The freestyle pilots we sell to keep breaking arms, then spend the evening taking the whole quad apart. I'd like our own 5-inch FPV quadcopter frame, sold as a bare kit they fit out themselves, about 800 a year. It should cost us around $150 to make and weigh 163 g, which is what our 850 g take-off budget leaves after motors, boards, a 250 g battery and a 160 g action camera.

It's a 230 mm frame, motor to motor on the diagonal, for 5.1-inch propellers with at least 8 mm between discs. Each motor pulls 18 N, and none should rise more than 2 mm at that. The propellers must stay out of the flight camera's picture over 120 degrees across; its lens sits 10 mm ahead of its side screws, and it should tilt from level to 45 degrees up. A broken arm has to come off at the field with one key, four screws at most, and nothing else undone. It will hit concrete and wet grass, so protect the motors, lens and antennas.

It has to take 28 mm motors with four M3 holes on a 16 mm circle; flight boards on 30.5 and 20 mm squares, M3; a video transmitter on 20 or 25.5 mm (M2) or 30.5 mm (M3); a 19 mm flight camera with M2 side screws; an action camera's two-fingered foot with its M5 bolt; a 13 x 20 mm receiver; a 22 x 22 x 8 mm GPS; an SMA bulkhead, two 4 mm antenna tubes and a 4.5 mm T antenna. We have routers, mills, lathes, sheet metal and welding, nylon and resin printers, small presses for plastics and rubber, and the usual outside casters, platers and fastener stockists. We can't cut carbon fibre, because we have no extraction for its dust, and we can't print anything flexible.

# The design

Positions are in mm from a datum on the centreline, 56 mm behind the front motors.

**1. What the arms must stand.** Thrust of 18 N bends each arm upward. The rear arms are the longer, and leave the body 89 mm from the motor: 18 N × 89 mm = 1.6 N·m. Crashes load them harder, by an amount I can't fix, so I want a large margin on strength.

**2. Getting the propellers out of the picture.** A square X of 230 mm diagonal, with the same long nose, lets the discs into view about 59.3 degrees either side of straight ahead. That is 119 degrees, just short. I swing the front arms out to only 12.5 degrees ahead of square and sweep the rear ones back 45 degrees. The front motors stand at ±94, the rear ones at ±88.4 and 84 behind the datum, giving a 230 mm diagonal. From the lens, the discs now start about 73 degrees off centre. Front and rear motors are 140.1 mm apart, which leaves 10.6 mm between 129.5 mm discs.

**3. One arm off, nothing else undone.** A one-piece bottom plate would be lighter, but one broken arm scraps it. Arms held by the body's posts would mean loosening the body. So each arm is a separate bar, clamped between a main plate above and a small clamp plate below. Two M3 screws from below run into press nuts in the main plate. The other six screws hold the clamp plate while the arm slides out.
- Thrust pries the root about the main plate's edge. The inner screw, 24.5 mm inside it, sees about 1,600 / 24.5 = 65 N, against some 1.3 kN of preload at 0.8 N·m.
- The four roots butt on a cross-shaped key, so a blow on one arm passes to the others. The key is 4.8 mm thick between 5 mm arms, so it never holds the clamp open.

**4. Arms stiff enough without carbon.** A solid 10 x 5 mm arm in phenolic laminate (about 8 GPa) would rise 18 × 89³ / (3 × 8,000 × 104) = 5 mm. Aluminium is stiff enough, and 7075-T6 yields near 500 MPa, which helps in a crash.
- Solid aluminium is heavy, so a channel 4 mm deep is milled from below, leaving a 1 mm skin. It saves about 5 g on a rear arm.
- The channel's walls thicken toward the root, to 2.3 mm on the rear arms and 1.6 mm on the front.
- With an average I of 60 mm⁴, a rear arm rises 18 × 89³ / (3 × 71,000 × 60) = 1.0 mm.
- At its channel's root the stress is 18 × 85 × 2.9 / 66 = 67 MPa. The shorter front arm, with thinner walls, reaches 69 MPa.

**5. A light body box.** Main and top plates are 2.5 mm phenolic laminate, which costs less than 7075 and has half its density. Eight 25 mm aluminium standoffs tie them into a box. The clamp plate is 1.5 mm 7075, because the arm roots press on it.

**6. Holding and guarding the lens.** Two 3 mm 7075 cheeks stand on tenons between the plates, with silicone inserts that isolate the camera from the frame. Their shoulders stand 0.04 mm past the standoffs at each end, so the plates clamp them without screws. The cheeks' prow runs about 4 mm ahead of the lens, and narrows the clear view to about 137 degrees. A top hole and an arc-shaped slot 16 mm from it suit cameras with two screws a side.
- A square-cornered housing 19 mm wide, high and deep needs 13.4 mm round its pivot to swing to 45 degrees. With the middle pivot 13.2 mm above the main plate, and the top plate's two front horns 8.8 mm from the centreline, it would strike both. So the pivot stands at 13.7 mm, and the horns keep 9.8 mm from the centreline, outside the housing's 9.5 mm half-width. That leaves 1.7 mm of laminate at the front corners of the cheeks' slots.

**7. What must give, and what needn't.** Arm guards, bumpers, tail holder and action camera mount must grip, damp or take a blow. They are TPU, and since we can't print it, they are moulded.  Side strips and receiver holder needn't give, so they are printed in PA12 with no tool at all. Where a standoff screw passes through TPU, a 3 mm aluminium spacer carries its preload. The body has no side covers, and no trays under the main plate: they would guard nothing the brief names, and would add 18 g with the trays' screws and nuts.

**8. Boards, wires and antennas.**
- Flight boards sit in the middle bay, on screws whose heads are reached through a window in the clamp plate.
- Motor wires run along the arms and enter by the middle bay's open sides.
- The transmitter sits in the rear bay, and the receiver on a holder behind the flight camera.
- GPS and antennas plug into the tail holder, which stays clear of the rear discs.
- The battery strap passes under the top plate. The lead goes through the top plate's middle window.

**Making**
- Main plate, top plate, key: routed from laminate sheet. Its dust needs extraction too. Does the buyer have any that suits it? If not, these must be cut outside.
- Arms, clamp plate, cheeks: milled from 7075 and anodised. The arms are cut channel side up.
- Standoffs: sawn from 5 mm 7075 bar, turned, tapped, anodised.
- TPU pieces: injection-moulded, with 0.6 degrees of draft on most deep walls. The mount and tail holder need slides.
- Camera inserts: compression-moulded silicone, one shape for both sides.
- Battery pad: die-cut from adhesive-backed EPDM.
- Strips, receiver holder: powder-printed PA12, tumbled.
- Bought: 8 press nuts, 8 spacers, 6 brass inserts, four M3 x 25 stack screws with nuts, and 26 other screws, all screws with threadlocker patches.

**Assembly**
1. Press the nuts into the main plate from above, so the arm screws pull their flanges down onto it.
2. Fit the receiver holder, then the four middle standoffs.
3. Press the guards onto the arms. Lay key, arms and strips under the main plate, add the clamp plate, start all eight screws, then tighten in stages.
4. Fit the stack screws and nuts.
5. Fit both bumpers with the nose and tail standoffs.
6. Press the inserts into the cheeks, and the cheeks into the main plate.
7. Slide on the tail holder. Close with the top plate, then the camera mount and pad.

To change an arm, free the motor's wires, take out two screws and draw the arm outward.

**Check against the brief**
- Diagonal 230 mm: met.
- 8 mm between discs: met, 10.6 mm.
- 120 degree view: met on the middle pivot. The propellers stay at least 70 degrees off centre at both ends of the tilt, and the cheeks leave about 137 degrees with the camera level.
- Motor rise of 2 mm: to be tested. The arm gives 1.0 mm, and I estimate 0.4 mm more from the main plate.
- Arm change: met on the bare frame, with two screws and one 2 mm key. Missed on a fitted one, where the motor's wires or its four screws must be undone too. Each motor needs a plug in its wires, outside the body, so that a spare arm brings its own motor, at the cost of a few grams each. May the pilot pull that plug by hand?
- Camera tilt to 45 degrees: not shown yet. On the middle pivot a sum just allows it, if nothing gives. A square-cornered housing swings on a radius of 19 × 0.707 = 13.4 mm. The main plate lies 13.7 mm below the pivot and the action camera mount 13.8 mm above it, and the corner passes between the top plate's horns. Only 0.3 mm is left and the silicone gives, so a trial must show that the housing doesn't touch.
- Motor, board, camera, receiver, GPS and antenna fits: met by size. Motors get slots on a 16 mm circle and 29 mm of room. Flight boards get M3 holes on 30.5 and 20 mm squares, the transmitter M3 on 30.5 mm and M2 on 25.5 and 20 mm. The action camera's mount has 3.2 mm gaps and a 5.2 mm bore, and the receiver's holder is 21.6 mm square. The GPS pocket is 25.1 x 21.8 x 8.1 mm, and the bores are 6.5 mm for the SMA, 3.7 mm for the tubes and 4.2 mm for the T antenna. The camera inserts stand 20 mm apart, so a 19 mm camera's screws must draw them in 0.5 mm a side.
- Protection in crashes: to be tested.
- 163 g: missed. My estimate is 169 g, with 34 g in plastic fittings and 28 g in screws, nuts and spacers. Take-off mass rises by 6 g, and the motors' plugs add to that. So at least 6 g, and the weight of the four plugs, must still come out of the fittings and the fasteners.
- $150: not costed. Laminate plates serve it, and leaving off the side covers saves their mould. The costing must spread the moulds for seven shapes over 800 kits a year.

**Weak spots still open**
- Laminate plates will break sooner in a crash than carbon ones. If they fail the crash trials, they must be thicker.
- Without side covers and trays, the boards get less shelter. Will the buyer have them so in wet grass?
- With about 40 g at its tip and 1.4 mm of rise at 18 N, a rear arm should resonate near 90 Hz. Full speed is about 30,000 rpm, or 500 Hz, but the motors pass through 90 Hz on the way up. The gyro's filtering needs a flight test, and if it can't cope, the rear arms must be stiffer.

**Next**

The model that follows has neither the motors' plugs nor the last saving of weight yet. Its release waits for the buyer's answers (plug, laminate dust, boards' shelter), the 6 g and the plugs' weight, a costing, and trials of motor rise, crash protection, gyro filtering and a square-cornered camera's tilt.

design.py (build123d, millimetres) builds the pieces and their assembly, and ends with product, the parts list, where each made piece names the folder of its shop programs. Its other words: bodies: what moves as one, the first standing still; joins: how the copies of a body hold; joints: a tree, each at 0 in the pose drawn; order: each copy with the way it comes from, and how far; show: about six seconds of the product at work; carries: the load of its use; yearly: how many are made in a year; spec: the ratings, loads, sizes and flows of such a product; tools: tool points with their payload. Part 1 of 2:

FILE: design.py
"""5-inch freestyle FPV quadcopter frame kit, deadcat layout. The nose points to -y."""
import math

from build123d import *


# Heights
ARM_T = 5
PLATE_T, CLAMP_T = 2.5, 1.5
PAD_T = 2
STANDOFF_L = 25
SOLE_T, FOOT_T = 2, 1.8
ARM_Z = SOLE_T + FOOT_T
CLAMP_Z = ARM_Z - CLAMP_T
MAIN_Z = ARM_Z + ARM_T
FLOOR_Z = MAIN_Z + PLATE_T
TOP_Z = FLOOR_Z + STANDOFF_L
DECK_Z = TOP_Z + PLATE_T

# Fasteners
M2, M2_CLEAR = 2, 2.2
M3, M3_CLEAR, M3_PITCH, M3_CORE = 3, 3.2, 0.5, 2.5
SUNK_HEAD_D, SINK_D = 6.72, 7  # ISO 10642 M3 head and its countersink
HEAD_ROOM_D = 6.4  # ISO 7380 M3 head
NUT_SHANK_D, NUT_SHANK_L, NUT_FLATS, NUT_FLANGE_T, NUT_T = 4.2, 2.2, 5.5, 0.8, 2.4
NUT_HOLE_D, KNURL_TEETH, KNURL_DEPTH = 4.1, 16, 0.15
BRASS_D, BRASS_L = 3, 3
ARM_SCREW_L, STACK_SCREW_L, SUNK_SCREW_L, BUTTON_SCREW_L, HOLDER_SCREW_L = 10, 25, 8, 10, 6
STANDOFF_D, STANDOFF_THREAD, STANDOFF_CHAMFER = 5, 7, 0.3
SPACER_D, SPACER_L = 4.5, 3  # carries a standoff screw's preload through a soft piece
PRINT_PLAY = 0.15  # on each side
SQUEEZE = 0.2  # on each side of a soft plug
SOFT_SEAT, SPACER_BORE = SPACER_L + SQUEEZE, SPACER_D - SQUEEZE
LEAD_IN = 0.4
DRAFT = 0.6  # the TPU pieces are moulded

# Arms: motor centre, sweep from square, and the two clamp screws measured from the motor
FRONT_MOTOR, FRONT_SWEEP, FRONT_SCREWS = (94, -56), -12.5, [(-75, 0), (-88, 0)]
REAR_MOTOR, REAR_SWEEP, REAR_SCREWS = (88.4, 84), 45, [(-95, 0), (-113.5, 1.5)]
ARM_W = 10
REAR_STEP = [(-101, -ARM_W / 2, 6), (-106, -2, 4)]  # the rear root narrows past the heads of the stack screws
ARM_SKIN, CHANNEL_R, CHANNEL_TIP, CHANNEL_TO_SCREW = 1, 2.1, -16, 7.5
TIP_RAIL, FRONT_RAIL, REAR_RAIL = 1.2, 1.6, 2.3  # the channel's walls thicken toward the root
FRONT_ROOT_POCKET, REAR_ROOT_POCKET = (6.4, 6.6), (11, 4.4)  # between the two screws
HORN_POCKET = [(7.2, -10.1, 1.05), (9.9, -11.4, 2), (16.2, -11.4, 1.05), (10.8, -5.8, 1.05)]
MOTOR_PCD, MOTOR_SLOT, MOTOR_RELIEF_D = 16, (4.4, M3_CLEAR, 1.2), 7  # 22xx motor base, 16 x 16, M3
# Outlines are corners (x, y, radius). The pad's lie about the motor, x outward, with the horn toward -y.
PAD_NECK = -13.2
PAD_HORN = [(1, -8.3, 14), (9.5, -12.6, 3), (16.3, -12.6, 1.2), (16.3, -9.7, 2), (8.5, -1.7, 3)]
PAD_LOBES = [(8.5, 2.3, 3), (12.2, 6, 1.5), (7.8, 11.3, 1.5), (0, 8.2, 14), (-7.6, 11.3, 1.5)]
PAD = [(PAD_NECK, -ARM_W / 2, 8), (-7.6, -11.3, 1.5), *PAD_HORN, *PAD_LOBES, (PAD_NECK, ARM_W / 2, 8)]
PAD_TRIANGLE = [(-14.8, 0, 0.8), (-8.6, -3.4, 0.8), (-8.6, 3.4, 0.8)]
PAD_VENT = [(-1.3, 5.5, 0.8), (1.3, 5.5, 0.8), (3.1, 7.5, 0.8), (-3.1, 7.5, 0.8)]

# Arm guard
GUARD_WALL, GUARD_PROUD, GUARD_PEG_H, GUARD_EDGE = 2, 0.6, 2.8, 0.8
MOTOR_ROOM_D, MOTOR_GAP, RIM_RAMP = 29, 0.1, 1.5  # under a motor of 28 mm the rim stays below the seat
GUARD_RIM_ZONE = [(0, -5, 0), (0, -20, 0), (24, -20, 0), (24, -0.5, 0), (11.5, 0.7, 0), (8, -2.5, 0)]
GUARD_HEEL = -15
GUARD_FOOT = [(-14, -4.2, 2), (0, -9, 6), (9.5, -12.6, 3), (16, -12.6, 2), (16, -9, 1), (7.8, -1.7, 3), (7.8, 6.4, 2), (0, 9, 6), (-14, 4.2, 2)]

# Centre key
KEY_T, KEY_HALF, KEY_WING, KEY_ENDS, KEY_PLAY = 4.8, 3, 6.8, (-40, 4), 0.05
KEY_WINDOW = (8.6, 22, 2)

# Standoffs and hole patterns
STACK_Y, STACK_PITCHES = -11.5, (30.5, 20)  # flight controller squares, M3
VTX_Y, VTX_PITCHES = 49, ((30.5, M3_CLEAR), (25.5, M2_CLEAR), (20, M2_CLEAR))  # video transmitter squares
HOLDER_Y, HOLDER_PITCH = -61.3, 16  # board square on the receiver holder, M2
POST_X, BAY_HALF, TAIL_Y = 10.2, 33.5, 75
NOSE_POST = (16.2, -72.6)
TIE_HOLE = (10.2, -57.6)

# Main plate, left half from nose to tail
MAIN_NOSE = [(0, -91.3, 22), (12.5, -96.1, 3), (19, -80.3, 1.5), (16.6, -77.6, 1.2), (20.6, -72.8, 3), (15, -66.3, 3)]
MAIN_NECK = [(15.4, -61.6, 3), (19.8, -58, 3), (20.8, -48.2, 3)]
MAIN_WAIST = [(26, -43.6, 3), (26, -38.5, 5), (16.2, STACK_Y, 55), (26.2, 15.5, 4), (25.8, 20.5, 4)]
MAIN_BAY = [(19, 28.5, 12), (19, 35.5, 4), (15.5, 40, 6), (15.5, 58.3, 4)]
MAIN_TAIL = [(20.2, 64, 3), (13, 79.6, 3)]
CHIN_WINDOW = [(1.7, -88.8, 1.05), (4.3, -88.8, 1.05), (9.6, -73.2, 1.05), (6.8, -73.2, 1.05), (1.7, -80, 2)]
BAY_WINDOW = (14.6, 22, 2.5)
STACK_WINDOW = (12, 24, 4)

# Clamp plate, left half. The stack screws pass through its window
CLAMP = [(0, -41, 12), (13.5, -42.6, 3), (18.5, -46.6, 3), (25.6, -44.2, 3), (26, -37, 5), (16.2, STACK_Y, 60), (26, 15.5, 4), (25.5, 20.2, 3), (19.5, 22.4, 3), (0, 8, 8)]
CLAMP_WINDOW = [(18.5, -30, 3.2), (18.5, -24.2, 2.5), (13.3, -20.4, 3), (13.3, -2.6, 3), (18.5, 1.2, 2.5), (18.5, 7, 3.2), (13.9, 7, 3), (7.7, 0.8, 3)]
STRIP_PEGS, STRIP_PEG_D, STRIP_PEG_H = [(16.6, STACK_Y + way * 5) for way in (-1, 1)], M3_CLEAR - 2 * PRINT_PLAY, 1.4
STRIP_X, STRIP_END_Y, STRIP_WALL, STRIP_FLOOR, STRIP_GROOVE = (14.5, 30), 8, 2, 1, (0.6, 0.3)

# Top plate, battery pad and action camera mount, left halves
TOP_BROW = [(0, -77.6, 14), (9.8, -81.9, 1.05), (9.8, -89, 2), (15.4, -83.4, 4)]  # a square 19 mm camera swings up between the horns
MOUNT_BROW = [(6.8, -79.4, 3), (8.8, -91, 2.2), (16.2, -85, 4)]
TEMPLE = [(20.4, -72.2, 4), (15, -64.5, 8), (15.2, -52, 20)]
TOP_SHOULDER = [(19.4, -39.6, 5)]
MOUNT_HEEL = [(19.6, -40, 2.2), (5.6, -40, 4), (5.6, -49.4, 2)]
DECK_SIDE = [(15, -18, 70), (15.4, 2, 50), (19.8, 18.5, 6), (15.4, 29, 14), (15.3, 63.5, 4)]
TOP_EARS = [(17.4, 69, 3), (13, 80.2, 3), (6.2, 80.2, 3), (5.4, 67.5, 1.5)]
TOP_FRONT_WINDOW = [(5.6, -58, 3), (5.6, -41, 3), (11.6, -38.5, 2), (11.8, -31.5, 2), (9, -28.4, 2), (0, -30, 30)]
TOP_MID_WINDOW = [(0, 6.8, 30), (8.5, 7.6, 1.5), (12, 12, 1.5), (5.6, 18.5, 4), (5.6, 25.3, 2), (6.6, 29.6, 1.05)]
TOP_REAR_WINDOW = [(0, 55, 1.2), (8.2, 64.4, 0.8)]
PAD_FRONT = [(0, -30, 30), (9, -28.4, 2), (11.8, -31.5, 2), (11.8, -36, 2), (13, -39.6, 1), (19.3, -39.6, 1.5)]
PAD_REAR = [(17.4, 68.3, 2), (10.5, 69, 3), (0, 55, 1.2)]
PAD_MID_WINDOW = [(0, 6.8, 30), (8.5, 7.6, 1.5), (12, 12, 1.5), (9.2, 18.2, 1), (13.9, 18.6, 3.2), (13.9, 25.7, 3.2), (7.6, 25.8, 1), (6.6, 29.6, 1.05)]
HUBS, HUB_D = (-10.7, 49.7), 3.6
TRUSS_SIDE = [(11.7, -16.3, 0.8), (11.7, 16.3, 0.8), (4.6, 3.6, 1.05), (6, 0, 4), (4.6, -3.6, 1.05)]
TRUSS_END = [(0, 5.2, 1.5), (5.8, 14.6, 1.05), (0, 15.2, 20), (-5.8, 14.6, 1.05)]
TRUSS_REAR_END = [(0, -5, 1.5), (-7.2, -16.3, 1.05), (7.2, -16.3, 1.05)]
MOUNT_T, MOUNT_EDGE, MOUNT_BOSS_D, PRONG_EDGE, PRONG_BLEND = 3.5, 1.8, 6, 1, 2.5
PRONG_T, PRONG_GAP, PRONG_HALF, PRONG_BORE, FINGER_R = 3, 3.2, 9.4, 5.2, 7.7  # GoPro three-prong face, M5 bolt
PIVOT = (-64.5, 9.2)
HEXAGON_FLATS = 8.1  # holds the 8 mm hexagon of an M5 nut or an SMA bulkhead
NUT_BOSS_R, NUT_BOSS_X, NUT_POCKET_DEPTH = 6.3, 10.6, 4  # leaves 1.6 of wall round the nut, on the right prong's outer face
PRONG = [(-79.2, 2, 0), (-49.8, 2, 0), (-66.8, 18.4, 6)]

# Camera cage, as (y, height over the main plate)
CAMERA_W, CHEEK_T, CHEEK_EDGE, INSERT_LIP, INSERT_LIP_T, INSERT_EDGE = 20, 3, 0.5, 0.5, 0.6, 0.4  # 19 to 20 mm micro camera, M2
CHEEK_X = CAMERA_W / 2 + INSERT_LIP_T
CHEEK_NIP = 0.04  # each shoulder stands so far past the standoffs, and the plates clamp the cheek
CHEEK_FOOT, CHEEK_HEAD = -CHEEK_NIP, STANDOFF_L + CHEEK_NIP
CHEEK_FRONT = [(-89.5, CHEEK_HEAD, 6), (-96.3, 22.6, 7), (-99, 15.4, 1.2), (-92.2, 9.6, 5), (-93, 2.5, 4), (-94.2, CHEEK_FOOT, 0.6)]
CHEEK_REAR = [(-72, CHEEK_FOOT, 0.6), (-74.6, 7, 10), (-75.2, 13.5, 5), (-69.5, 19.5, 4), (-69.5, CHEEK_HEAD, 1)]
TENON_TOE, TENON_H, TENON_CORNER, TENON_ROOT, TENON_PLAY = (-89.8, -84.8), 2.4, 0.6, 1.02, 0.06
TENON_HEEL, TENON_HIGH, TENON_PRESS = (-80.5, -75.5), (-81, -75), 0.06  # the heel tenon is pressed into the main plate
TENONS = [(TENON_TOE, CHEEK_FOOT, -1), (TENON_HEEL, CHEEK_FOOT, -1), (TENON_HIGH, CHEEK_HEAD, 1)]  # each with its shoulder, and the way it points
RELIEF_D, RELIEF_BITE, ROOT_RELIEF = 1.6, 0.05, (0.65, 0.45)  # a hole clears each root's radius: its centre lies so far from flank and shoulder
CHEEK_WINDOW = [(-90.6, 6, 4), (-84, 1.8, 8), (-76.4, 1.6, 2), (-76.4, 6.4, 2), (-80.4, 9.6, 1.5), (-78.2, 13.4, 3), (-78.8, 17, 1.5), (-75.8, 19.6, 1.5), (-77.2, 22.6, 1.5), (-83, 23, 5), (-90.4, 16, 9)]
CAMERA_HOLES = [(-78.8, 20), (-84.4, 13.7), (-85.6, 9.8)]  # on the middle one a square 19 mm camera clears the main plate
CAMERA_SLOT = ((-84.6, 17.3), (-83.4, 16.8), (-82.2, 16.2))
CAMERA_SCREW_PITCH, CAMERA_ARC = 16, 30  # a two-screw camera swings about the first hole

# Bumpers
BUMPER_EDGE = 0.8
NOSE_BUMPER = [(0, -93.2, 22), (13.1, -98.7, 4), (21.8, -80.3, 2.5), (18.2, -77, 1), (20.4, -72.8, 3), (15.6, -67, 1), (11.2, -67, 1), (9.8, -73.2, 2), (4.4, -89.2, 1.5)]
TAIL_BUMPER_H = 5
TAIL_BUMPER = [(16.1, 70.5, 2), (19.3, 62.6, 0.6), (21.4, 65.4, 1.5), (14.4, 81.6, 3)]
TAIL_BUMPER_POCKET = (10.6, 7.4, 1.5)  # cored from below

# Receiver holder
HOLDER_H, HOLDER_POST, HOLDER_CORNER, HOLDER_WALL, HOLDER_W, HOLDER_DECK = 5.5, 5.6, 2, 1.2, 14, 1.2
HOLDER_TIE = (3.4, 2)  # width and height of the way for a 2.5 mm cable tie

# Tail holder, about the rear standoffs' feet
TAIL_H, TAIL_SLEEVE_D, TAIL_BORE, TAIL_WINDOW, TAIL_WINDOW_TURN = STANDOFF_L + SQUEEZE, 8.5, STANDOFF_D - SQUEEZE, (4.2, 9), 30
TAIL_NECK = [(3, 3.9, 0), (5, 3.9, 0), (14, 8.4, 3), (29.6, 3.8, 3), (35.9, 9.4, 0), (35.6, 25.2, 0), (10.4, 27.2, 0), (7, 24.4, 0), (3, 24.4, 0)]
TAIL_NECK_W, TAIL_WALL = 23, 1.4
TAIL_SHOULDER, TAIL_SHOULDER_W = [(28.6, 13.4, 0), (35.7, 15, 0), (35.5, 25.1, 0), (33, 24, 0)], 26  # fills the nook between GPS box and tubes
TAIL_ROOM = [(0, -9, 0), (33.5, -9, 0), (33.1, 20.4, 0), (30.3, 15.4, 0), (29.2, 15.4, 0), (29, 20, 0), (11.7, 29, 0), (11.5, 26, 0), (7.6, 23, 0), (0, 23, 0)]  # for the leads, open below
GPS_CORNER, GPS_TILT, GPS_BOX, GPS_EDGE = (8.1, 27.6), 29, (28.2, 25, 11.4), 0.5
GPS_POCKET, GPS_LIP = (25.1, 21.8, 8.1), 1.2  # nips a 22 x 22 x 8 GPS module under two lips, with room beside it for its plug
WHIP_TIP, WHIP_TILT, WHIP_SPLAY, WHIP_L, WHIP_D = (16.7, 43.3, 23.3), 48, 25, 24.5, 7.2
WHIP_BORE, WHIP_SLIT, WHIP_DEPTH = 3.7, 3.2, 13  # grips a 4 mm antenna tube
WHIP_COLLAR, WHIP_GROOVE_R, WHIP_GROOVE_DEPTH = 2, 1, 0.2
SMA_TIP, SMA_TILT, SMA_D, SMA_BORE, SMA_L, SMA_SEAT = (52.4, 18.4), 45, 12, 6.5, 3.5, 2.2  # SMA bulkhead, 1/4-36
SMA_WEB, SMA_WEB_PLAN = [(35, 9, 0), (49, 20.4, 0), (47.7, 21.7, 0), (33.4, 10.6, 0)], [(8, 33, 0), (10, 45, 0), (10, 50, 0)]
SMA_KEEL, SMA_KEEL_W, SMA_CHANNEL_L = [(32, 6.2, 0), (42, 6, 12), (54.6, 14.2, 0), (47.6, 20.6, 0), (33, 9.6, 0)], 11.4, 26
T_TUBE, T_TUBE_D, T_TUBE_BORE, T_TUBE_L = (16.4, 0.8), 9, 4.2, 25  # grips a T antenna's 4.5 mm middle
T_GAP, T_SLIT = 17, 3  # the antenna slides in from the right; its stem passes that ring's slit and lies in the gap
T_LUG, T_LUG_W = [(11.6, 7.6, 0), (13.4, 1, 0), (19.2, 2.6, 0), (19.8, 7.4, 0), (14, 8.8, 0)], 22

UP = (Align.CENTER, Align.CENTER, Align.MIN)
DOWN = (Align.CENTER, Align.CENTER, Align.MAX)


def profile(corners):
    """A flat face with straight sides between the corners (x, y, radius)."""
    points, ends, edges = [Vector(x, y) for x, y, _ in corners], [], []
    for k, (*_, radius) in enumerate(corners):
        here = points[k]
        back, on = (points[k - 1] - here).normalized(), (points[(k + 1) % len(points)] - here).normalized()
        half = math.radians(back.get_angle(on)) / 2
        reach = radius / math.tan(half)
        crown = here + (back + on).normalized() * (radius / math.sin(half) - radius) if radius else None
        ends.append((here + back * reach, crown, here + on * reach))
    for k, (start, crown, end) in enumerate(ends):
        assert (start - ends[k - 1][2]).dot(points[k] - points[k - 1]) > 0, f"no room for the radius at {corners[k]}"
        edges.append(Edge.make_line(ends[k - 1][2], start))
        if crown is not None:
            edges.append(Edge.make_three_point_arc(start, crown, end))
    face = Face(Wire(edges))
    return face if face.normal_at().Z > 0 else Face(Wire([edge.reversed() for edge in edges[::-1]]))


def grown(face, by):
    """The face with its outline moved outward."""
    larger = Face(face.outer_wire().offset_2d(by))
    return larger if larger.normal_at().Z > 0 else -larger


def flipped(corners, x=1, y=1, shift=0):
    return [(x * u, y * v + shift, radius) for u, v, radius in corners]


def both_halves(half):
    return half + flipped([corner for corner in half[::-1] if corner[0]], x=-1)


def pairs(*points):
    return [(side * x, y) for x, y in points for side in (1, -1)]


def square(y, pitch):
    return pairs((pitch / 2, y - pitch / 2), (pitch / 2, y + pitch / 2))


def on_arm(motor, sweep, u, v=0):
    """A point of the frame, u outward from a left motor and v toward the tail."""
    c, s = math.cos(math.radians(sweep)), math.sin(math.radians(sweep))
    return motor[0] + u * c - v * s, motor[1] + u * s + v * c


def arm_u(motor, sweep, x, v):
    """How far out along an arm its line v crosses the frame's x."""
    return (x - on_arm(motor, sweep, 0, v)[0]) / math.cos(math.radians(sweep))


def arm_edge(motor, sweep, x, v):
    return on_arm(motor, sweep, arm_u(motor, sweep, x, v), v)


FRONT, REAR = (FRONT_MOTOR, FRONT_SWEEP), (REAR_MOTOR, REAR_SWEEP)
FRONT_ARM_NUTS = pairs(*[on_arm(*FRONT, *at) for at in FRONT_SCREWS])
REAR_ARM_NUTS = pairs(*[on_arm(*REAR, *at) for at in REAR_SCREWS])
ARM_NUTS = FRONT_ARM_NUTS + REAR_ARM_NUTS
NOSE_POSTS = pairs(NOSE_POST)
BAY_POSTS = pairs((POST_X, STACK_Y - BAY_HALF), (POST_X, STACK_Y + BAY_HALF))
TAIL_POSTS = pairs((POST_X, TAIL_Y))
MOUNT_POSTS, DECK_POSTS = NOSE_POSTS + BAY_POSTS[:2], BAY_POSTS[2:] + TAIL_POSTS
STACK_SCREWS = square(STACK_Y, STACK_PITCHES[0])
HOLDER_POSTS, HOLDER_FEET = square(0, HOLDER_PITCH), [(0, way * HOLDER_PITCH / 2) for way in (-1, 1)]
HOLDER_INSERTS, HOLDER_SCREWS = ([(x, HOLDER_Y + y) for x, y in points] for points in (HOLDER_POSTS, HOLDER_FEET))
PAD_OUTLINE = PAD_FRONT + DECK_SIDE + PAD_REAR
TRUSS = [*(flipped(TRUSS_SIDE, x=side, shift=y) for y in HUBS for side in (1, -1)),
         *(flipped(TRUSS_END, y=way, shift=HUBS[0]) for way in (1, -1)), flipped(TRUSS_REAR_END, shift=HUBS[1])]
ROOT_RELIEFS = [(y, z + way * ROOT_RELIEF[1]) for (start, end), z, way in TENONS for y in (start - ROOT_RELIEF[0], end + ROOT_RELIEF[0])]
SLOPE = math.tan(math.radians(DRAFT))
WHIP_TIPS = [Location((side * WHIP_TIP[0], *WHIP_TIP[1:]), -side * WHIP_SPLAY) for side in (1, -1)]  # y runs along a tube in plan
WHIP_LEAN = Rot(-WHIP_TILT, 0, 0)
AT_SMA = Location((0, *SMA_TIP), (-SMA_TILT, 0, 0))


def holes(points, d):
    """Round faces to take out of a sketch."""
    return [Face(Wire.make_circle(d / 2, Plane((x, y, 0)))) for x, y in points]


def relief_inset(d):
    """How far from both faces a relief's centre lies when its rim just clears their square corner."""
    return d / 2 * math.sqrt(0.5) - RELIEF_BITE


def tenon_slots(tenon, play, relieved=False):
    """Both cheeks' slots. The round corners clear a tenon's chamfers."""
    width, length = CHEEK_T + play, tenon[1] - tenon[0] + play
    inset = relief_inset(RELIEF_D)
    with BuildSketch() as slots:
        for centre in pairs((CHEEK_X + CHEEK_T / 2, sum(tenon) / 2)):
            with Locations(centre):
                RectangleRounded(width, length, RELIEF_D / 2)
                if relieved:
                    with GridLocations(width - 2 * inset, length - 2 * inset, 2, 2):
                        Circle(RELIEF_D / 2)
    return slots.sketch


def truss_windows():
    """The triangles and hub holes that top plate and pad share."""
    return [*map(profile, TRUSS), *holes([(0, y) for y in HUBS], HUB_D)]


def mirrored(shape, plane):
    with BuildPart() as part:
        add(mirror(shape, plane, mode=Mode.PRIVATE))
    return part.part


def arm(motor, sweep, screws, horn, rail, pocket, step=()):
    """A left arm about its motor's axis. Its root is cut to lie flat on the key's spine."""
    flanks = (step[-1][1] if step else horn * ARM_W / 2, -horn * ARM_W / 2)
    root = [(arm_u(motor, sweep, KEY_HALF + KEY_PLAY, v), v, 1.5) for v in flanks]
    channel = [(screws[0][0] + CHANNEL_TO_SCREW, ARM_W / 2 - rail, CHANNEL_R), (CHANNEL_TIP, ARM_W / 2 - TIP_RAIL, CHANNEL_R)]
    with BuildPart() as part:
        with BuildSketch():
            add(profile([*flipped(PAD, y=horn), *step, *root]))
            add([profile(PAD_TRIANGLE), profile(PAD_VENT), profile(flipped(PAD_VENT, y=-1))], mode=Mode.SUBTRACT)
            Circle(MOTOR_RELIEF_D / 2, mode=Mode.SUBTRACT)
            with PolarLocations(MOTOR_PCD / 2, 4, 45):
                RectangleRounded(*MOTOR_SLOT, mode=Mode.SUBTRACT)
        extrude(amount=ARM_T)
        with BuildSketch():
            add([profile(channel + flipped(channel[::-1], y=-1)), profile(flipped(HORN_POCKET, y=horn))])
            with Locations(((screws[0][0] + screws[1][0]) / 2, screws[1][1])):
                RectangleRounded(*pocket, CHANNEL_R)
        extrude(amount=ARM_T - ARM_SKIN, mode=Mode.SUBTRACT)
        with Locations(*upright(screws, ARM_T)):
            Hole(M3_CLEAR / 2)
    return part.part


def make_front_arm():
    return arm(*FRONT, FRONT_SCREWS, 1, FRONT_RAIL, FRONT_ROOT_POCKET)


def make_rear_arm():
    return arm(*REAR, REAR_SCREWS, -1, REAR_RAIL, REAR_ROOT_POCKET, REAR_STEP)


def make_mirrored_front_arm():
    return mirrored(make_front_arm(), Plane.XZ)


def make_mirrored_rear_arm():
    return mirrored(make_rear_arm(), Plane.XZ)


def make_arm_guard():
    """Wraps the horn and soles the pad, which lies on z = 0. Two plugs hold it on. The heads of the owner's M3 x 8 motor screws
    pass through it and bear on the arm, and its foot keeps them off the ground."""
    pad = profile(PAD + [(2 * PAD_NECK, ARM_W / 2, 1), (2 * PAD_NECK, -ARM_W / 2, 1)])
    with BuildPart() as plugs:
        extrude([grown(profile(outline), SQUEEZE) for outline in (PAD_TRIANGLE, HORN_POCKET)], GUARD_PEG_H)
        chamfer(plugs.edges().group_by(Axis.Z)[-1], LEAD_IN)
    with BuildPart() as part:
        extrude(Pos(0, 0, -SOLE_T) * grown(pad, GUARD_WALL), SOLE_T + ARM_T + GUARD_PROUD, taper=DRAFT)
        fillet(part.edges().group_by(Axis.Z)[-1], GUARD_EDGE)
        extrude(Pos(0, 0, -SOLE_T) * profile(GUARD_RIM_ZONE), 2 * ARM_T, taper=DRAFT, mode=Mode.INTERSECT)
        extrude(pad, 2 * ARM_T, taper=-DRAFT, mode=Mode.SUBTRACT)
        with Locations((0, 0, ARM_T - MOTOR_GAP)):
            Cone(MOTOR_ROOM_D / 2, MOTOR_ROOM_D / 2 + RIM_RAMP, GUARD_PROUD + 2 * MOTOR_GAP, align=UP, mode=Mode.SUBTRACT)
        with BuildSketch():
            add(pad)
            with Locations((GUARD_HEEL, 0)):
                Rectangle(-2 * PAD_NECK, 2 * ARM_W, align=(Align.MAX, Align.CENTER), mode=Mode.SUBTRACT)
        extrude(amount=-SOLE_T)
        add(plugs.part)
        extrude(Pos(0, 0, -SOLE_T) * profile(GUARD_FOOT), -FOOT_T)
        with BuildSketch():
            Circle(MOTOR_RELIEF_D / 2)
            with PolarLocations(MOTOR_PCD / 2, 4, 45):
                Circle(HEAD_ROOM_D / 2)
        extrude(amount=-ARM_Z, mode=Mode.SUBTRACT)
        extrude(Pos(0, 0, -ARM_Z) * profile(HORN_POCKET), GUARD_PEG_H, mode=Mode.SUBTRACT)  # cored from below
    return part.part


def make_mirrored_arm_guard():
    return mirrored(make_arm_guard(), Plane.XZ)


def make_centre_key():
    """Takes the four roots' ends on its spine and their flanks on its wings."""
    flank, step = ARM_W / 2 + KEY_PLAY, REAR_STEP[-1][1] - KEY_PLAY
    half = [(KEY_HALF, KEY_ENDS[0], 1.5), (*arm_edge(*FRONT, KEY_HALF, flank), 1.05), (*arm_edge(*FRONT, KEY_WING, flank), 1),
            (*arm_edge(*REAR, KEY_WING, step), 0.6), (*arm_edge(*REAR, KEY_HALF, step), 1.05), (KEY_HALF, KEY_ENDS[1], 1.5)]
    with BuildPart() as part:
        with BuildSketch():
            add(profile(both_halves(half)))
            with Locations((0, (half[1][1] + half[4][1]) / 2)):
                RectangleRounded(*KEY_WINDOW, mode=Mode.SUBTRACT)
        extrude(amount=KEY_T)
    return part.part


def make_main_plate():
    with BuildPart() as part:
        with BuildSketch():
            add(profile(both_halves(MAIN_NOSE + MAIN_NECK + MAIN_WAIST + MAIN_BAY + MAIN_TAIL)))
            add([profile(CHIN_WINDOW), profile(flipped(CHIN_WINDOW, x=-1))], mode=Mode.SUBTRACT)
            add([tenon_slots(TENON_TOE, TENON_PLAY, relieved=True), tenon_slots(TENON_HEEL, -TENON_PRESS)], mode=Mode.SUBTRACT)
            with Locations((0, VTX_Y)):
                RectangleRounded(*BAY_WINDOW, mode=Mode.SUBTRACT)
            with Locations((0, STACK_Y)):
                RectangleRounded(*STACK_WINDOW, mode=Mode.SUBTRACT)
            add(holes(ARM_NUTS, NUT_HOLE_D), mode=Mode.SUBTRACT)
            add(holes(NOSE_POSTS + TAIL_POSTS + pairs(TIE_HOLE), M3_CLEAR), mode=Mode.SUBTRACT)
            add(holes(HOLDER_SCREWS, M2_CLEAR), mode=Mode.SUBTRACT)
            for pitch in STACK_PITCHES:
                add(holes(square(STACK_Y, pitch), M3_CLEAR), mode=Mode.SUBTRACT)
            for pitch, d in VTX_PITCHES:
                add(holes(square(VTX_Y, pitch), d), mode=Mode.SUBTRACT)
        extrude(amount=PLATE_T)
        with Locations(*inverted(BAY_POSTS, 0)):
            CounterSinkHole(M3_CLEAR / 2, SINK_D / 2, counter_sink_angle=90)
    return part.part


def make_clamp_plate():
    with BuildPart() as part:
        with BuildSketch():
            add(profile(both_halves(CLAMP)))
            add([profile(both_halves(CLAMP_WINDOW)), *holes(ARM_NUTS + pairs(*STRIP_PEGS), M3_CLEAR)], mode=Mode.SUBTRACT)
        extrude(amount=CLAMP_T)
    return part.part


def make_top_plate():
    with BuildPart() as part:
        with BuildSketch():
            add(profile(both_halves(TOP_BROW + TEMPLE + TOP_SHOULDER + DECK_SIDE + TOP_EARS)))
            add([profile(both_halves(half)) for half in (TOP_FRONT_WINDOW, TOP_MID_WINDOW, TOP_REAR_WINDOW)], mode=Mode.SUBTRACT)
            add([*truss_windows(), tenon_slots(TENON_HIGH, TENON_PLAY), *holes(MOUNT_POSTS, M3_CLEAR)], mode=Mode.SUBTRACT)
        extrude(amount=PLATE_T)
        with Locations(*upright(DECK_POSTS, PLATE_T)):
            CounterSinkHole(M3_CLEAR / 2, SINK_D / 2, counter_sink_angle=90)
    return part.part


def make_battery_pad():
    with BuildPart() as part:
        with BuildSketch():
            add(profile(both_halves(PAD_OUTLINE)))
            add([*truss_windows(), profile(both_halves(PAD_MID_WINDOW))], mode=Mode.SUBTRACT)
        extrude(amount=PAD_T)
    return part.part


def cheek_outline():
    """Drawn flat: x is the frame's y, y the height over the main plate."""
    toe, heel, head = ([(start, z, TENON_ROOT), (start, z + way * TENON_H, TENON_CORNER), (end, z + way * TENON_H, TENON_CORNER), (end, z, TENON_ROOT)]
                       for (start, end), z, way in TENONS)
    return profile(CHEEK_FRONT + toe + heel + CHEEK_REAR + head[::-1])


def make_cage_cheek():
    with BuildPart() as part:
        extrude(cheek_outline(), CHEEK_T)
        chamfer([edge for face in part.faces().filter_by(Axis.Z) for edge in face.edges()], CHEEK_EDGE)
        extrude([profile(CHEEK_WINDOW), *holes(ROOT_RELIEFS, RELIEF_D)], CHEEK_T, mode=Mode.SUBTRACT)
    return part.part


def make_camera_insert():
    """A grommet in the cheek's window, with a lip on each face. One shape serves both sides."""
    window = profile(CHEEK_WINDOW)
    with BuildPart() as part:
        extrude(grown(window, SQUEEZE), CHEEK_T)
        extrude(grown(window, INSERT_LIP), -INSERT_LIP_T)
        extrude(Pos(0, 0, CHEEK_T) * grown(window, INSERT_LIP), INSERT_LIP_T)
        levels = part.edges().group_by(Axis.Z)
        fillet(levels[0] + levels[-1], INSERT_EDGE)
        with BuildSketch():
            add(holes(CAMERA_HOLES, M2))
            SlotArc(Edge.make_three_point_arc(*CAMERA_SLOT), M2)
            SlotArc(Edge.make_circle(CAMERA_SCREW_PITCH, Plane((*CAMERA_HOLES[0], 0)), 270 - CAMERA_ARC, 270), M2)
        extrude(amount=2 * CHEEK_T, both=True, mode=Mode.SUBTRACT)
    return part.part


def make_standoff():
    with BuildPart() as part:
        Cylinder(STANDOFF_D / 2, STANDOFF_L, align=UP)
        chamfer(part.edges().filter_by(GeomType.CIRCLE), STANDOFF_CHAMFER)
        Hole(M3_CORE / 2)
        with Locations(Location((0, 0, STANDOFF_L)), Location((0, 0, 0), (180, 0, 0))):
            Hole(M3 / 2, STANDOFF_THREAD)
    return part.part


def mount_bolt_way(reach):
    """The cross bore for the action camera's bolt, and the pocket for its nut, which runs out to x = -reach."""
    with BuildPart() as part:
        with BuildSketch(Plane.YZ.offset(NUT_POCKET_DEPTH - NUT_BOSS_X)):
            with Locations(PIVOT):
                RegularPolygon(HEXAGON_FLATS / 2, 6, major_radius=False, rotation=15)
        extrude(amount=NUT_BOSS_X - NUT_POCKET_DEPTH - reach, taper=-DRAFT)
        with Locations(Location((0, *PIVOT), (0, 90, 0))):
            Cylinder(PRONG_BORE / 2, 2 * NUT_BOSS_X)
    return part.part


def make_camera_mount():
    """A plate under the four front screws, with three prongs that take an action camera's two fingers."""
    toe, root, top, across = PRONG_HALF + PRONG_BLEND + PRONG_EDGE, MOUNT_T - 0.05, 3 * FINGER_R, -2 * PIVOT[0]
    flare = [(toe, 0, 0), (toe, root, 0), (PRONG_HALF, root, PRONG_BLEND), (PRONG_HALF - top * SLOPE, top, 0)]
    gap = [(PRONG_GAP / 2 + (z - PIVOT[1]) * SLOPE, z, 0) for z in (0, top)]
    with BuildPart() as prongs:
        extrude(Plane.YZ * profile(PRONG), toe, both=True)
        extrude(Plane.XZ * profile(both_halves(flare)), across, both=True, mode=Mode.INTERSECT)
        fillet([edge for edge in prongs.edges() if abs(edge.center().X) > flare[-1][0] and edge.center().Z > PIVOT[1]], PRONG_EDGE)
    with BuildPart() as boss:
        with BuildSketch(Plane.YZ.offset(-(PRONG_T + PRONG_GAP) / 2)):
            with Locations(PIVOT):
                Circle(NUT_BOSS_R)
            with Locations((PIVOT[0], PRONG[0][1])):
                Rectangle(2 * (NUT_BOSS_R + PRONG_EDGE), PRONG_EDGE)
            make_hull()
        extrude(amount=-NUT_BOSS_X)
        extrude(Plane.XZ * profile(both_halves([(NUT_BOSS_X + (PIVOT[1] - z) * SLOPE, z, 0) for z in (0, top)])), across, both=True, mode=Mode.INTERSECT)
    with BuildPart() as fingers:
        with BuildSketch(Plane.YZ):
            with Locations(PIVOT):
                Circle(FINGER_R)
            with Locations((PIVOT[0], MOUNT_T)):
                Rectangle(4 * FINGER_R, top, align=(Align.CENTER, Align.MIN))
        extrude(amount=PRONG_GAP, both=True)
        extrude(Plane.XZ * profile(both_halves(gap)), across, both=True, mode=Mode.INTERSECT)
    with BuildPart() as part:
        extrude(profile(both_halves(MOUNT_BROW + TEMPLE + MOUNT_HEEL)), MOUNT_T)
        fillet(part.faces().sort_by(Axis.Z)[-1].edges(), MOUNT_EDGE)
        with Locations(*MOUNT_POSTS):
            Cylinder(MOUNT_BOSS_D / 2, SOFT_SEAT, align=UP)
        add([prongs.part, boss.part])
        with Locations(*pairs(((PRONG_T + PRONG_GAP) / 2, 0))):
            add(fingers.part, mode=Mode.SUBTRACT)
        add(mount_bolt_way(toe), mode=Mode.SUBTRACT)
        with Locations(*upright(MOUNT_POSTS, MOUNT_T + LEAD_IN)):
            CounterBoreHole(SPACER_BORE / 2, HEAD_ROOM_D / 2, MOUNT_T + LEAD_IN - SOFT_SEAT)
    return part.part


def make_left_strip():
    """Closes the gap between two arm roots; two pegs stand in the clamp plate."""
    flank, height = ARM_W / 2 + PRINT_PLAY, ARM_T - 2 * PRINT_PLAY
    inner, outer = STRIP_X
    gap = [(*arm_edge(*FRONT, inner, flank), 1), (*arm_edge(*FRONT, outer, flank), 0), (outer, STRIP_END_Y, 0),
           (REAR_MOTOR[0] - (REAR_MOTOR[1] - STRIP_END_Y) + flank * math.sqrt(2), STRIP_END_Y, 0), (*arm_edge(*REAR, inner, -flank), 1)]
    plate = profile(both_halves(CLAMP))
    with BuildPart() as part:
        with BuildSketch():
            add(profile(gap))
            add(plate, mode=Mode.INTERSECT)
        extrude(amount=height)
        for z in (height / 3, 2 * height / 3):
            with BuildSketch(Plane.XY.offset(z)):
                add(profile(gap))
                add(grown(plate, -STRIP_GROOVE[1]), mode=Mode.SUBTRACT)
            extrude(amount=STRIP_GROOVE[0] / 2, both=True, mode=Mode.SUBTRACT)
        extrude(Pos(0, 0, STRIP_FLOOR) * grown(plate, -STRIP_WALL), height, mode=Mode.SUBTRACT)
        extrude(holes(STACK_SCREWS, HEAD_ROOM_D), height, mode=Mode.SUBTRACT)
        with Locations(*STRIP_PEGS):
            Cylinder(STRIP_PEG_D / 2, STRIP_PEG_H, align=DOWN)
        chamfer(part.edges().group_by(Axis.Z)[0], LEAD_IN)
    return part.part


def make_right_strip():
    return mirrored(make_left_strip(), Plane.YZ)


def make_nose_bumper():
    """Hangs under z = 0, the main plate's underside."""
    with BuildPart() as part:
        extrude(profile(both_halves(NOSE_BUMPER)), -SOFT_SEAT)
        chamfer(part.faces().sort_by(Axis.Z)[0].edges(), BUMPER_EDGE)
        with Locations(*NOSE_POSTS):
            Hole(SPACER_BORE / 2)
    return part.part


def make_tail_bumper():
    with BuildPart() as part:
        extrude(profile(both_halves(TAIL_BUMPER)), -TAIL_BUMPER_H, taper=DRAFT)
        with Locations(*inverted(TAIL_POSTS, -TAIL_BUMPER_H)):
            CounterBoreHole(SPACER_BORE / 2, HEAD_ROOM_D / 2, TAIL_BUMPER_H - SOFT_SEAT)
        with BuildSketch(Plane.XY.offset(-TAIL_BUMPER_H)), Locations((0, (TAIL_BUMPER[0][1] + TAIL_BUMPER[-1][1]) / 2)):
            RectangleRounded(*TAIL_BUMPER_POCKET)
        extrude(amount=SOFT_SEAT, taper=DRAFT, mode=Mode.SUBTRACT)
    return part.part


def make_receiver_holder():
    """Two feet are screwed to the main plate. A receiver up to 13 x 20 mm lies on the deck under a cable tie,
    or a board is screwed to the four posts, whose inserts are left free."""
    with BuildPart() as part:
        with BuildSketch():
            with Locations(*HOLDER_POSTS):
                RectangleRounded(HOLDER_POST, HOLDER_POST, HOLDER_CORNER)
            add(holes(HOLDER_FEET, HOLDER_POST))
            with Locations(*pairs((HOLDER_W / 2, 0))):
                Rectangle(HOLDER_WALL, HOLDER_PITCH)
        extrude(amount=HOLDER_H)
        with Locations((0, 0, HOLDER_H - HOLDER_DECK)):
            Box(HOLDER_W, HOLDER_PITCH, HOLDER_DECK, align=UP)
            Box(2 * HOLDER_W, *HOLDER_TIE, align=DOWN, mode=Mode.SUBTRACT)
        with Locations(*upright(HOLDER_POSTS, HOLDER_H), *inverted(HOLDER_FEET, 0)):
            CounterBoreHole(M2_CLEAR / 2, BRASS_D / 2, BRASS_L)
    return part.part


def widening(d, length):
    """The two radii and the length of a pin that widens from d by the draft."""
    return d / 2, d / 2 + length * SLOPE, length


def in_gps_pocket(along, up):
    """A corner (y, z, 0), measured from the front of the GPS pocket's floor."""
    u, h = (GPS_BOX[1] - GPS_POCKET[1]) / 2 + along, TAIL_WALL + up
    c, s = math.cos(math.radians(GPS_TILT)), math.sin(math.radians(GPS_TILT))
    return GPS_CORNER[0] + u * c + h * s, GPS_CORNER[1] - u * s + h * c, 0


def tail_gps_mouth():
    """The pocket as far as it is open from above. Its upright ends lean over the tilted module, and are the two lips."""
    width, length, depth = GPS_POCKET
    front, rear, low, top = in_gps_pocket(GPS_LIP, depth), in_gps_pocket(length, depth), in_gps_pocket(length, 0), 2 * TAIL_H
    under_front = in_gps_pocket(GPS_LIP + depth * math.tan(math.radians(GPS_TILT)), 0)
    section = [under_front, low, rear, (rear[0] + (top - rear[1]) * SLOPE, top, 0), (front[0] - (top - under_front[1]) * SLOPE, top, 0)]
    with BuildPart() as part:
        extrude(Plane.YZ * profile(section), width, both=True)
        extrude(Plane.XZ * profile(both_halves([(width / 2 + (z - low[1]) * SLOPE, z, 0) for z in (0, top)])), top, both=True, mode=Mode.INTERSECT)
    return part.part


def tail_gps_nook():
    """The pocket under its front lip. It runs out through the right wall, as a window for the module's lead."""
    width, _, depth = GPS_POCKET
    reach = GPS_LIP + LEAD_IN
    section = profile([in_gps_pocket(*at) for at in ((0, 0), (reach + depth * math.tan(math.radians(GPS_TILT)), 0), (reach, depth), (0, depth))])
    with BuildPart() as part:
        extrude(Plane.YZ * section, width / 2, taper=DRAFT)
        extrude(Plane.YZ * section, -width, taper=-DRAFT)
    return part.part


def tail_room():
    """The neck's hollow. Its walls are thicker over the two rings."""
    half, rib = TAIL_NECK_W / 2 - TAIL_WALL, T_TUBE_D / 2 + LEAD_IN
    plan = [(half, 0), (half, T_TUBE[0] - rib), (T_GAP / 2, T_TUBE[0] - rib), (T_GAP / 2, T_TUBE[0] + rib), (half, T_TUBE[0] + rib), (half, SMA_TIP[0])]
    with BuildPart() as part:
        extrude(Pos(0, 0, TAIL_ROOM[0][1]) * profile(both_halves([(x + LEAD_IN / 2, y, 0) for x, y in plan])), 2 * TAIL_H, taper=DRAFT)
        extrude(Plane.YZ * profile(TAIL_ROOM), TAIL_NECK_W, both=True, mode=Mode.INTERSECT)
    return part.part


def tail_sma_channel():
    """Open below for its whole length. The bulkhead is laid in and pushed up to the seat, and the walls hold its hexagon."""
    flat = HEXAGON_FLATS / 2
    eave = flat * math.tan(math.radians(30))
    with BuildPart() as part:
        section = profile(both_halves([(0, -2 * eave, 0), (flat, -eave, 0), (flat + 2 * SMA_D * SLOPE, SMA_D - eave, 0)]))
        extrude(Plane(AT_SMA).offset(-SMA_SEAT) * section, -SMA_CHANNEL_L)
    return part.part

def tail_post_pins(top):
    """The sleeves' bores above or below their tightest place; the upper ones have a window."""
    waist = TAIL_WINDOW[1]
    with BuildPart() as part:
        for x, y in pairs((POST_X, 0)):
            with Locations(Location((x, y, waist), (0 if top else 180, 0, 0))):
                Cone(*widening(TAIL_BORE, TAIL_H - waist if top else waist), align=UP)
            if top:
                with BuildSketch(Plane((x, y, 0), (1, 0, 0), (0, -1, 0)).rotated((0, 0, math.copysign(TAIL_WINDOW_TURN, x)))):
                    half = TAIL_WINDOW[0] / 2
                    add(profile(both_halves([(half - (TAIL_H - waist) * SLOPE, waist, half - LEAD_IN), (half, TAIL_H, 0)])))
                extrude(amount=TAIL_SLEEVE_D)
            else:
                with Locations((x, y)):
                    Cone(STANDOFF_D / 2 + LEAD_IN, STANDOFF_D / 2 - LEAD_IN, 2 * LEAD_IN, align=UP)
    return part.part


def tail_whip_way():
    """A whip tube's bore about its tip. Behind a closed collar it is slit below, where the antenna's wire comes in."""
    reach = WHIP_DEPTH * math.sin(math.radians(WHIP_TILT))
    with BuildPart() as part:
        with BuildSketch(), Locations((0, WHIP_D / 2)):
            Rectangle(WHIP_SLIT - reach * SLOPE, WHIP_L, align=(Align.CENTER, Align.MAX))
        extrude(amount=-WHIP_L, taper=-DRAFT)
        with Locations(WHIP_LEAN * Pos(0, 0, -WHIP_COLLAR)):
            Box(WHIP_D, 2 * WHIP_L, 2 * WHIP_L, align=(Align.CENTER, Align.MIN, Align.MAX), mode=Mode.INTERSECT)
        with Locations(WHIP_LEAN):
            Cylinder(WHIP_BORE / 2, WHIP_L, align=DOWN)
        split(bisect_by=Plane((0, -reach, -reach), z_dir=(0, 1, -SLOPE)))
    return part.part


def make_tail_holder():
    """Sleeves that grip the rear standoffs and are nipped between the plates, a GPS pocket, two whip tubes,
    an SMA socket on a channel, and two rings for a T antenna."""
    with BuildPart() as rings:
        extrude(Plane.YZ * profile(T_LUG), T_LUG_W / 2, both=True, taper=DRAFT)
        extrude(Plane.YZ * holes([T_TUBE], T_TUBE_D)[0], T_TUBE_L / 2, both=True, taper=DRAFT)
        extrude(Plane.YZ * holes([T_TUBE], T_TUBE_BORE - T_GAP * SLOPE)[0], T_TUBE_L, both=True, taper=-DRAFT, mode=Mode.SUBTRACT)
        with BuildSketch(Plane.YZ):
            with Locations(T_TUBE):
                Rectangle(T_SLIT, T_TUBE_D, align=(Align.CENTER, Align.MAX))
        extrude(amount=-T_TUBE_L, taper=-DRAFT, mode=Mode.SUBTRACT)
    with BuildPart() as part:
        extrude(Plane.YZ * profile(SMA_WEB), TAIL_NECK_W / 2, both=True, taper=DRAFT)
        extrude(profile(both_halves(SMA_WEB_PLAN)), TAIL_H, taper=DRAFT, mode=Mode.INTERSECT)
        for outline, width in ((TAIL_NECK, TAIL_NECK_W), (TAIL_SHOULDER, TAIL_SHOULDER_W), (SMA_KEEL, SMA_KEEL_W)):
            extrude(Plane.YZ * profile(outline), width / 2, both=True, taper=DRAFT)
        with BuildSketch(Plane.YZ):
            with Locations(Location(GPS_CORNER, -GPS_TILT)):
                RectangleRounded(*GPS_BOX[1:], GPS_EDGE, align=Align.MIN)
        extrude(amount=GPS_BOX[0] / 2, both=True, taper=DRAFT)
        with Locations(*[tip * WHIP_LEAN for tip in WHIP_TIPS]):
            Cylinder(WHIP_D / 2, WHIP_L, align=DOWN)
            with Locations((0, 0, -WHIP_COLLAR - WHIP_GROOVE_R)):
                Torus(WHIP_D / 2 + WHIP_GROOVE_R - WHIP_GROOVE_DEPTH, WHIP_GROOVE_R, mode=Mode.SUBTRACT)
        with Locations(AT_SMA):
            Cylinder(SMA_D / 2, SMA_L, align=DOWN)
            Hole(SMA_BORE / 2, SMA_L)
        add(rings.part)
        add([tail_gps_mouth(), tail_gps_nook(), tail_room(), tail_sma_channel()], mode=Mode.SUBTRACT)
        with Locations(*pairs((POST_X, 0))):
            Cone(*widening(TAIL_SLEEVE_D, TAIL_H), align=UP)
        add([tail_post_pins(True), tail_post_pins(False), *[tip * tail_whip_way() for tip in WHIP_TIPS]], mode=Mode.SUBTRACT)
    return part.part


def make_spacer():
    with BuildPart() as part:
        Cylinder(SPACER_D / 2, SPACER_L, align=UP)
        Hole(M3_CLEAR / 2)
    return part.part


def make_press_nut():
    """Hexagon flange on z = 0, knurled shank below."""
    with BuildPart() as part:
        with BuildSketch():
            RegularPolygon(NUT_FLATS / 2, 6, major_radius=False)
        extrude(amount=NUT_FLANGE_T)
        with BuildSketch():
            Circle(NUT_SHANK_D / 2)
            with PolarLocations(NUT_SHANK_D / 2, KNURL_TEETH):
                Rectangle(2 * KNURL_DEPTH, 2 * KNURL_DEPTH, rotation=45, mode=Mode.SUBTRACT)
        extrude(amount=-NUT_SHANK_L)
        Hole(M3 / 2)
    return part.part


def make_hex_nut():
    with BuildPart() as part:
        with BuildSketch():
            RegularPolygon(NUT_FLATS / 2, 6, major_radius=False)
            Circle(M3 / 2, mode=Mode.SUBTRACT)
        extrude(amount=NUT_T)
    return part.part


def make_brass_insert():
    with BuildPart() as part:
        Cylinder(BRASS_D / 2, BRASS_L, align=DOWN)
        Hole(M2 / 2)
    return part.part


def screw(d, length, head, socket):
    """head: (radius, z) from the shank's top to the crown; socket: across flats and depth."""
    with BuildPart() as part:
        with BuildSketch(Plane.XZ):
            add(profile([(0, -length, 0), (0.4 * d, -length, 0), (d / 2, 0.1 * d - length, 0), *head, (0, head[-1][1], 0)]))
        revolve(axis=Axis.Z)
        with BuildSketch(Plane.XY.offset(head[-1][1])):
            RegularPolygon(socket[0] / 2, 6, major_radius=False)
        extrude(amount=-socket[1], mode=Mode.SUBTRACT)
    return part.part


def make_button_screw(length):
    return screw(M3, length, [(M3 / 2, 0, 0), (2.85, 0, 0), (2.85, 0.3, 0), (2.2, 1.25, 2), (1.25, 1.65, 0)], (2, 1.1))


def make_sunk_screw(length):
    return screw(M3, length, [(M3 / 2, (M3 - SUNK_HEAD_D) / 2, 0), (SUNK_HEAD_D / 2, 0, 0)], (2, 1.1))


def make_cap_screw(length):
    return screw(M2, length, [(M2 / 2, 0, 0), (1.9, 0, 0), (1.9, 1.8, 0), (1.7, 2, 0)], (1.5, 1))


def upright(points, z):
    return [Location((x, y, z)) for x, y in points]


def inverted(points, z):
    return [Location((x, y, z), (180, 0, 0)) for x, y in points]


def at_motor(motor, sweep, side):
    return Location((side * motor[0], motor[1], ARM_Z), sweep if side > 0 else 180 - sweep)


def in_cage(x):
    return Location(Plane.YZ.offset(x)) * Pos(0, FLOOR_Z)


SUNK = (SINK_D - SUNK_HEAD_D) / 2

if __name__ == "__main__":
    guard, guard_mirrored, cheek, insert = make_arm_guard(), make_mirrored_arm_guard(), make_cage_cheek(), make_camera_insert()
    standoff, spacer = make_standoff(), make_spacer()
    press_nut, hex_nut, brass_insert = make_press_nut(), make_hex_nut(), make_brass_insert()
    arm_screw, post_screw = make_button_screw(ARM_SCREW_L), make_button_screw(BUTTON_SCREW_L)
    stack_screw, sunk_screw, holder_screw = make_button_screw(STACK_SCREW_L), make_sunk_screw(SUNK_SCREW_L), make_cap_screw(HOLDER_SCREW_L)
    assembly = Compound(children=[
        Location((0, 0, MAIN_Z)) * make_main_plate(),  # Main plate-1
        Location((0, 0, CLAMP_Z)) * make_clamp_plate(),  # Clamp plate-1
        Location((0, 0, ARM_Z)) * make_centre_key(),  # Centre key-1
        at_motor(*FRONT, 1) * make_front_arm(),  # Front arm-1
        at_motor(*FRONT, -1) * make_mirrored_front_arm(),  # Mirrored front arm-1
        at_motor(*REAR, 1) * make_rear_arm(),  # Rear arm-1
        at_motor(*REAR, -1) * make_mirrored_rear_arm(),  # Mirrored rear arm-1
        at_motor(*FRONT, 1) * guard,  # Arm guard-1
        at_motor(*REAR, -1) * guard,  # Arm guard-2
        at_motor(*FRONT, -1) * guard_mirrored,  # Mirrored arm guard-1
        at_motor(*REAR, 1) * guard_mirrored,  # Mirrored arm guard-2
        Location((0, 0, ARM_Z)) * make_left_strip(),  # Left strip-1
        Location((0, 0, ARM_Z)) * make_right_strip(),  # Right strip-1
        Location((0, 0, MAIN_Z)) * make_nose_bumper(),  # Nose bumper-1
        Location((0, 0, MAIN_Z)) * make_tail_bumper(),  # Tail bumper-1
        Location((0, HOLDER_Y, FLOOR_Z)) * make_receiver_holder(),  # Receiver holder-1
        *[place * standoff for place in upright(NOSE_POSTS + BAY_POSTS + TAIL_POSTS, FLOOR_Z)],  # Standoff
        *[in_cage(x) * cheek for x in (CHEEK_X, -CHEEK_X - CHEEK_T)],  # Cage cheek
        in_cage(CHEEK_X) * insert,  # Left camera insert-1
        in_cage(-CHEEK_X - CHEEK_T) * insert,  # Right camera insert-1
        Location((0, TAIL_Y, FLOOR_Z)) * make_tail_holder(),  # Tail holder-1
        Location((0, 0, TOP_Z)) * make_top_plate(),  # Top plate-1
        Location((0, 0, DECK_Z)) * make_battery_pad(),  # Battery pad-1
        Location((0, 0, DECK_Z)) * make_camera_mount(),  # Camera mount-1
        *[place * press_nut for place in upright(ARM_NUTS, FLOOR_Z)],  # Press nut
        *[place * arm_screw for place in inverted(ARM_NUTS, CLAMP_Z)],  # Arm screw
        *[place * stack_screw for place in inverted(STACK_SCREWS, MAIN_Z)],  # Stack screw
        *[place * hex_nut for place in upright(STACK_SCREWS, FLOOR_Z)],  # Stack nut
        *[place * sunk_screw for place in inverted(BAY_POSTS, MAIN_Z + SUNK) + upright(DECK_POSTS, DECK_Z - SUNK)],  # Countersunk screw
        *[place * spacer for place in inverted(NOSE_POSTS + TAIL_POSTS, MAIN_Z) + upright(MOUNT_POSTS, DECK_Z)],  # Spacer
        *[place * post_screw for place in inverted(NOSE_POSTS + TAIL_POSTS, MAIN_Z - SPACER_L) + upright(MOUNT_POSTS, DECK_Z + SPACER_L)],  # Button screw
        *[place * brass_insert for place in upright(HOLDER_INSERTS, FLOOR_Z + HOLDER_H) + inverted(HOLDER_SCREWS, FLOOR_Z)],  # Brass insert
        *[place * holder_screw for place in inverted(HOLDER_SCREWS, MAIN_Z)],  # Holder screw
    ])

LAMINATE = {"material": "phenolic laminate", "finish": "#333336 plastic"}
ANODISED = {"material": "aluminium 7075-T6", "finish": "#333336 anodised"}
PURPLE, YELLOW = ({"material": "PA12", "finish": f"{colour} plastic"} for colour in ("#8548cf", "#f5d020"))  # what needn't give; the shop prints no TPU
PURPLE_TPU, BLACK_TPU = ({"material": "TPU", "finish": finish} for finish in (PURPLE["finish"], "#2a2a2a plastic"))  # 95 Shore A: what grips, damps or takes a blow
RUBBER = {"material": "rubber EPDM", "finish": "black rubber"}
SILICONE = {"material": "silicone", "finish": YELLOW["finish"], "folder": "camera_insert"}
MADE = {
    "Main plate": LAMINATE, "Top plate": LAMINATE, "Centre key": LAMINATE, "Clamp plate": ANODISED,
    "Front arm": ANODISED, "Rear arm": ANODISED, "Mirrored front arm": ANODISED, "Mirrored rear arm": ANODISED,
    "Cage cheek": ANODISED, "Standoff": ANODISED, "Left camera insert": SILICONE, "Right camera insert": SILICONE,
    "Battery pad": RUBBER,
    "Arm guard": BLACK_TPU, "Mirrored arm guard": BLACK_TPU, "Left strip": YELLOW, "Right strip": YELLOW,
    "Camera mount": PURPLE_TPU, "Tail holder": PURPLE_TPU, "Nose bumper": PURPLE_TPU, "Tail bumper": PURPLE_TPU,
    "Receiver holder": PURPLE,
}
# Every screw comes with a dry threadlocker patch against the motors' shaking
BOUGHT = {
    "Press nut": {"bought": "press nut M3, hexagon flange, knurled shank 4.2", "material": "stainless steel 304", "finish": "stainless steel",
                  "threads": [{"male": False, "d": M3, "pitch": M3_PITCH, "from": [0, 0, NUT_FLANGE_T], "to": [0, 0, -NUT_SHANK_L]}]},
    "Spacer": {"bought": f"round spacer for M3, {SPACER_D} x {M3_CLEAR} x {SPACER_L}", "material": "aluminium 6061-T6", "finish": "aluminium"},
    "Brass insert": {"bought": f"INSERT M2x{BRASS_L}", "finish": "brass"},
    **{name: {"bought": size, "finish": "blackened steel"} for name, size in {
        "Arm screw": f"ISO7380 M3x{ARM_SCREW_L}", "Stack screw": f"ISO7380 M3x{STACK_SCREW_L}", "Stack nut": "ISO4032 M3",
        "Countersunk screw": f"ISO10642 M3x{SUNK_SCREW_L}", "Button screw": f"ISO7380 M3x{BUTTON_SCREW_L}",
        "Holder screw": f"ISO4762 M2x{HOLDER_SCREW_L}"}.items()},
}

# Each arm: its copy, its guard, its two screws, its motor's place and sweep, and its side, 1 for left and -1 for right
ARMS = {
    "front left": ("Front arm-1", "Arm guard-1", (1, 3), FRONT, 1),
    "front right": ("Mirrored front arm-1", "Mirrored arm guard-1", (2, 4), FRONT, -1),
    "rear left": ("Rear arm-1", "Mirrored arm guard-2", (5, 7), REAR, 1),
    "rear right": ("Mirrored rear arm-1", "Arm guard-2", (6, 8), REAR, -1),
}
SPACERS = {"Nose bumper-1": (1, 2), "Tail bumper-1": (3, 4), "Camera mount-1": (5, 8)}
THRUST_N, BATTERY_KG, ACTION_CAMERA_KG = 18, 0.25, 0.16
UNSCREWED, DRAWN_OUT = 360 * ARM_SCREW_L / M3_PITCH, 45
ABOVE, BELOW = [0, 0, 1], [0, 0, -1]


def copies(name, first, last):
    return [f"{name}-{k}" for k in range(first, last + 1)]


def put(names, way, travel=30):
    return {"put": names, "from": way, "travel": travel}


def with_spacers(copy, way):
    """A soft piece gets its spacers, and is then put on."""
    return [{"group": copy.lower(), "steps": [{"put": [copy]}, put(copies("Spacer", *SPACERS[copy]), way)]}, put([f"@{copy.lower()}"], way)]


def arm_joints(name):
    """Nothing on the kit is driven. An arm is changed alone: its two screws come out, and it is drawn from the clamp."""
    *_, screws, (motor, sweep), side = ARMS[name]
    x, y = on_arm((0, 0), sweep, 1)
    return [*[{"name": f"arm screw {k}", "type": "screw", "on": "frame", "moves": f"arm screw {k}", "at": [*ARM_NUTS[k - 1], CLAMP_Z], "axis": BELOW,
               "pitch": M3_PITCH, "range": [0, UNSCREWED], "comes_out": True, "lifted": True} for k in screws],
            {"name": f"{name} arm", "type": "slide", "on": "frame", "moves": f"{name} arm", "at": [*ARM_NUTS[screws[0] - 1], ARM_Z + ARM_T / 2],
             "axis": [side * x, y, 0], "range": [0, DRAWN_OUT], "comes_out": True, "lifted": True, "after": {f"arm screw {k}": UNSCREWED for k in screws}}]


def arm_change(*names):
    screws = [f"arm screw {k}" for name in names for k in ARMS[name][2]]
    arms = [f"{name} arm" for name in names]
    return [{"move": dict.fromkeys(joints, to), "seconds": 0.8} for joints, to in ((screws, UNSCREWED), (arms, DRAWN_OUT), (arms, 0), (screws, 0))]


product = {
    "name": "5-inch freestyle FPV quadcopter frame, deadcat, 230 mm",
    "yearly": 800,
    "pieces": {**{name: {"folder": name.lower().replace(" ", "_"), **stuff} for name, stuff in MADE.items()}, **BOUGHT},
    "bodies": {"frame": ["Main plate-1"], **{f"{name} arm": list(row[:2]) for name, row in ARMS.items()},
               **{f"arm screw {k}": [f"Arm screw-{k}"] for k in range(1, 9)}},
    "joins": [*[[nut, "Main plate-1", "press"] for nut in copies("Press nut", 1, 8)],
              *[[insert, "Receiver holder-1", "press"] for insert in copies("Brass insert", 1, 6)],  # knurled, and melted in
              *[[guard, arm, "press"] for arm, guard, *_ in ARMS.values()],
              *[[spacer, copy, "press"] for copy, span in SPACERS.items() for spacer in copies("Spacer", *span)],
              *[[cheek, "Main plate-1", "press"] for cheek in copies("Cage cheek", 1, 2)],
              *[["Tail holder-1", standoff, "press"] for standoff in copies("Standoff", 7, 8)],
              ["Left camera insert-1", "Cage cheek-1", "press"], ["Right camera insert-1", "Cage cheek-2", "press"],
              ["Battery pad-1", "Top plate-1", "glue"]],  # by its adhesive back
    # A slide has play only once its screws are out and the clamp plate's corner is free to give
    "joints": [joint for name in ARMS for joint in arm_joints(name)],
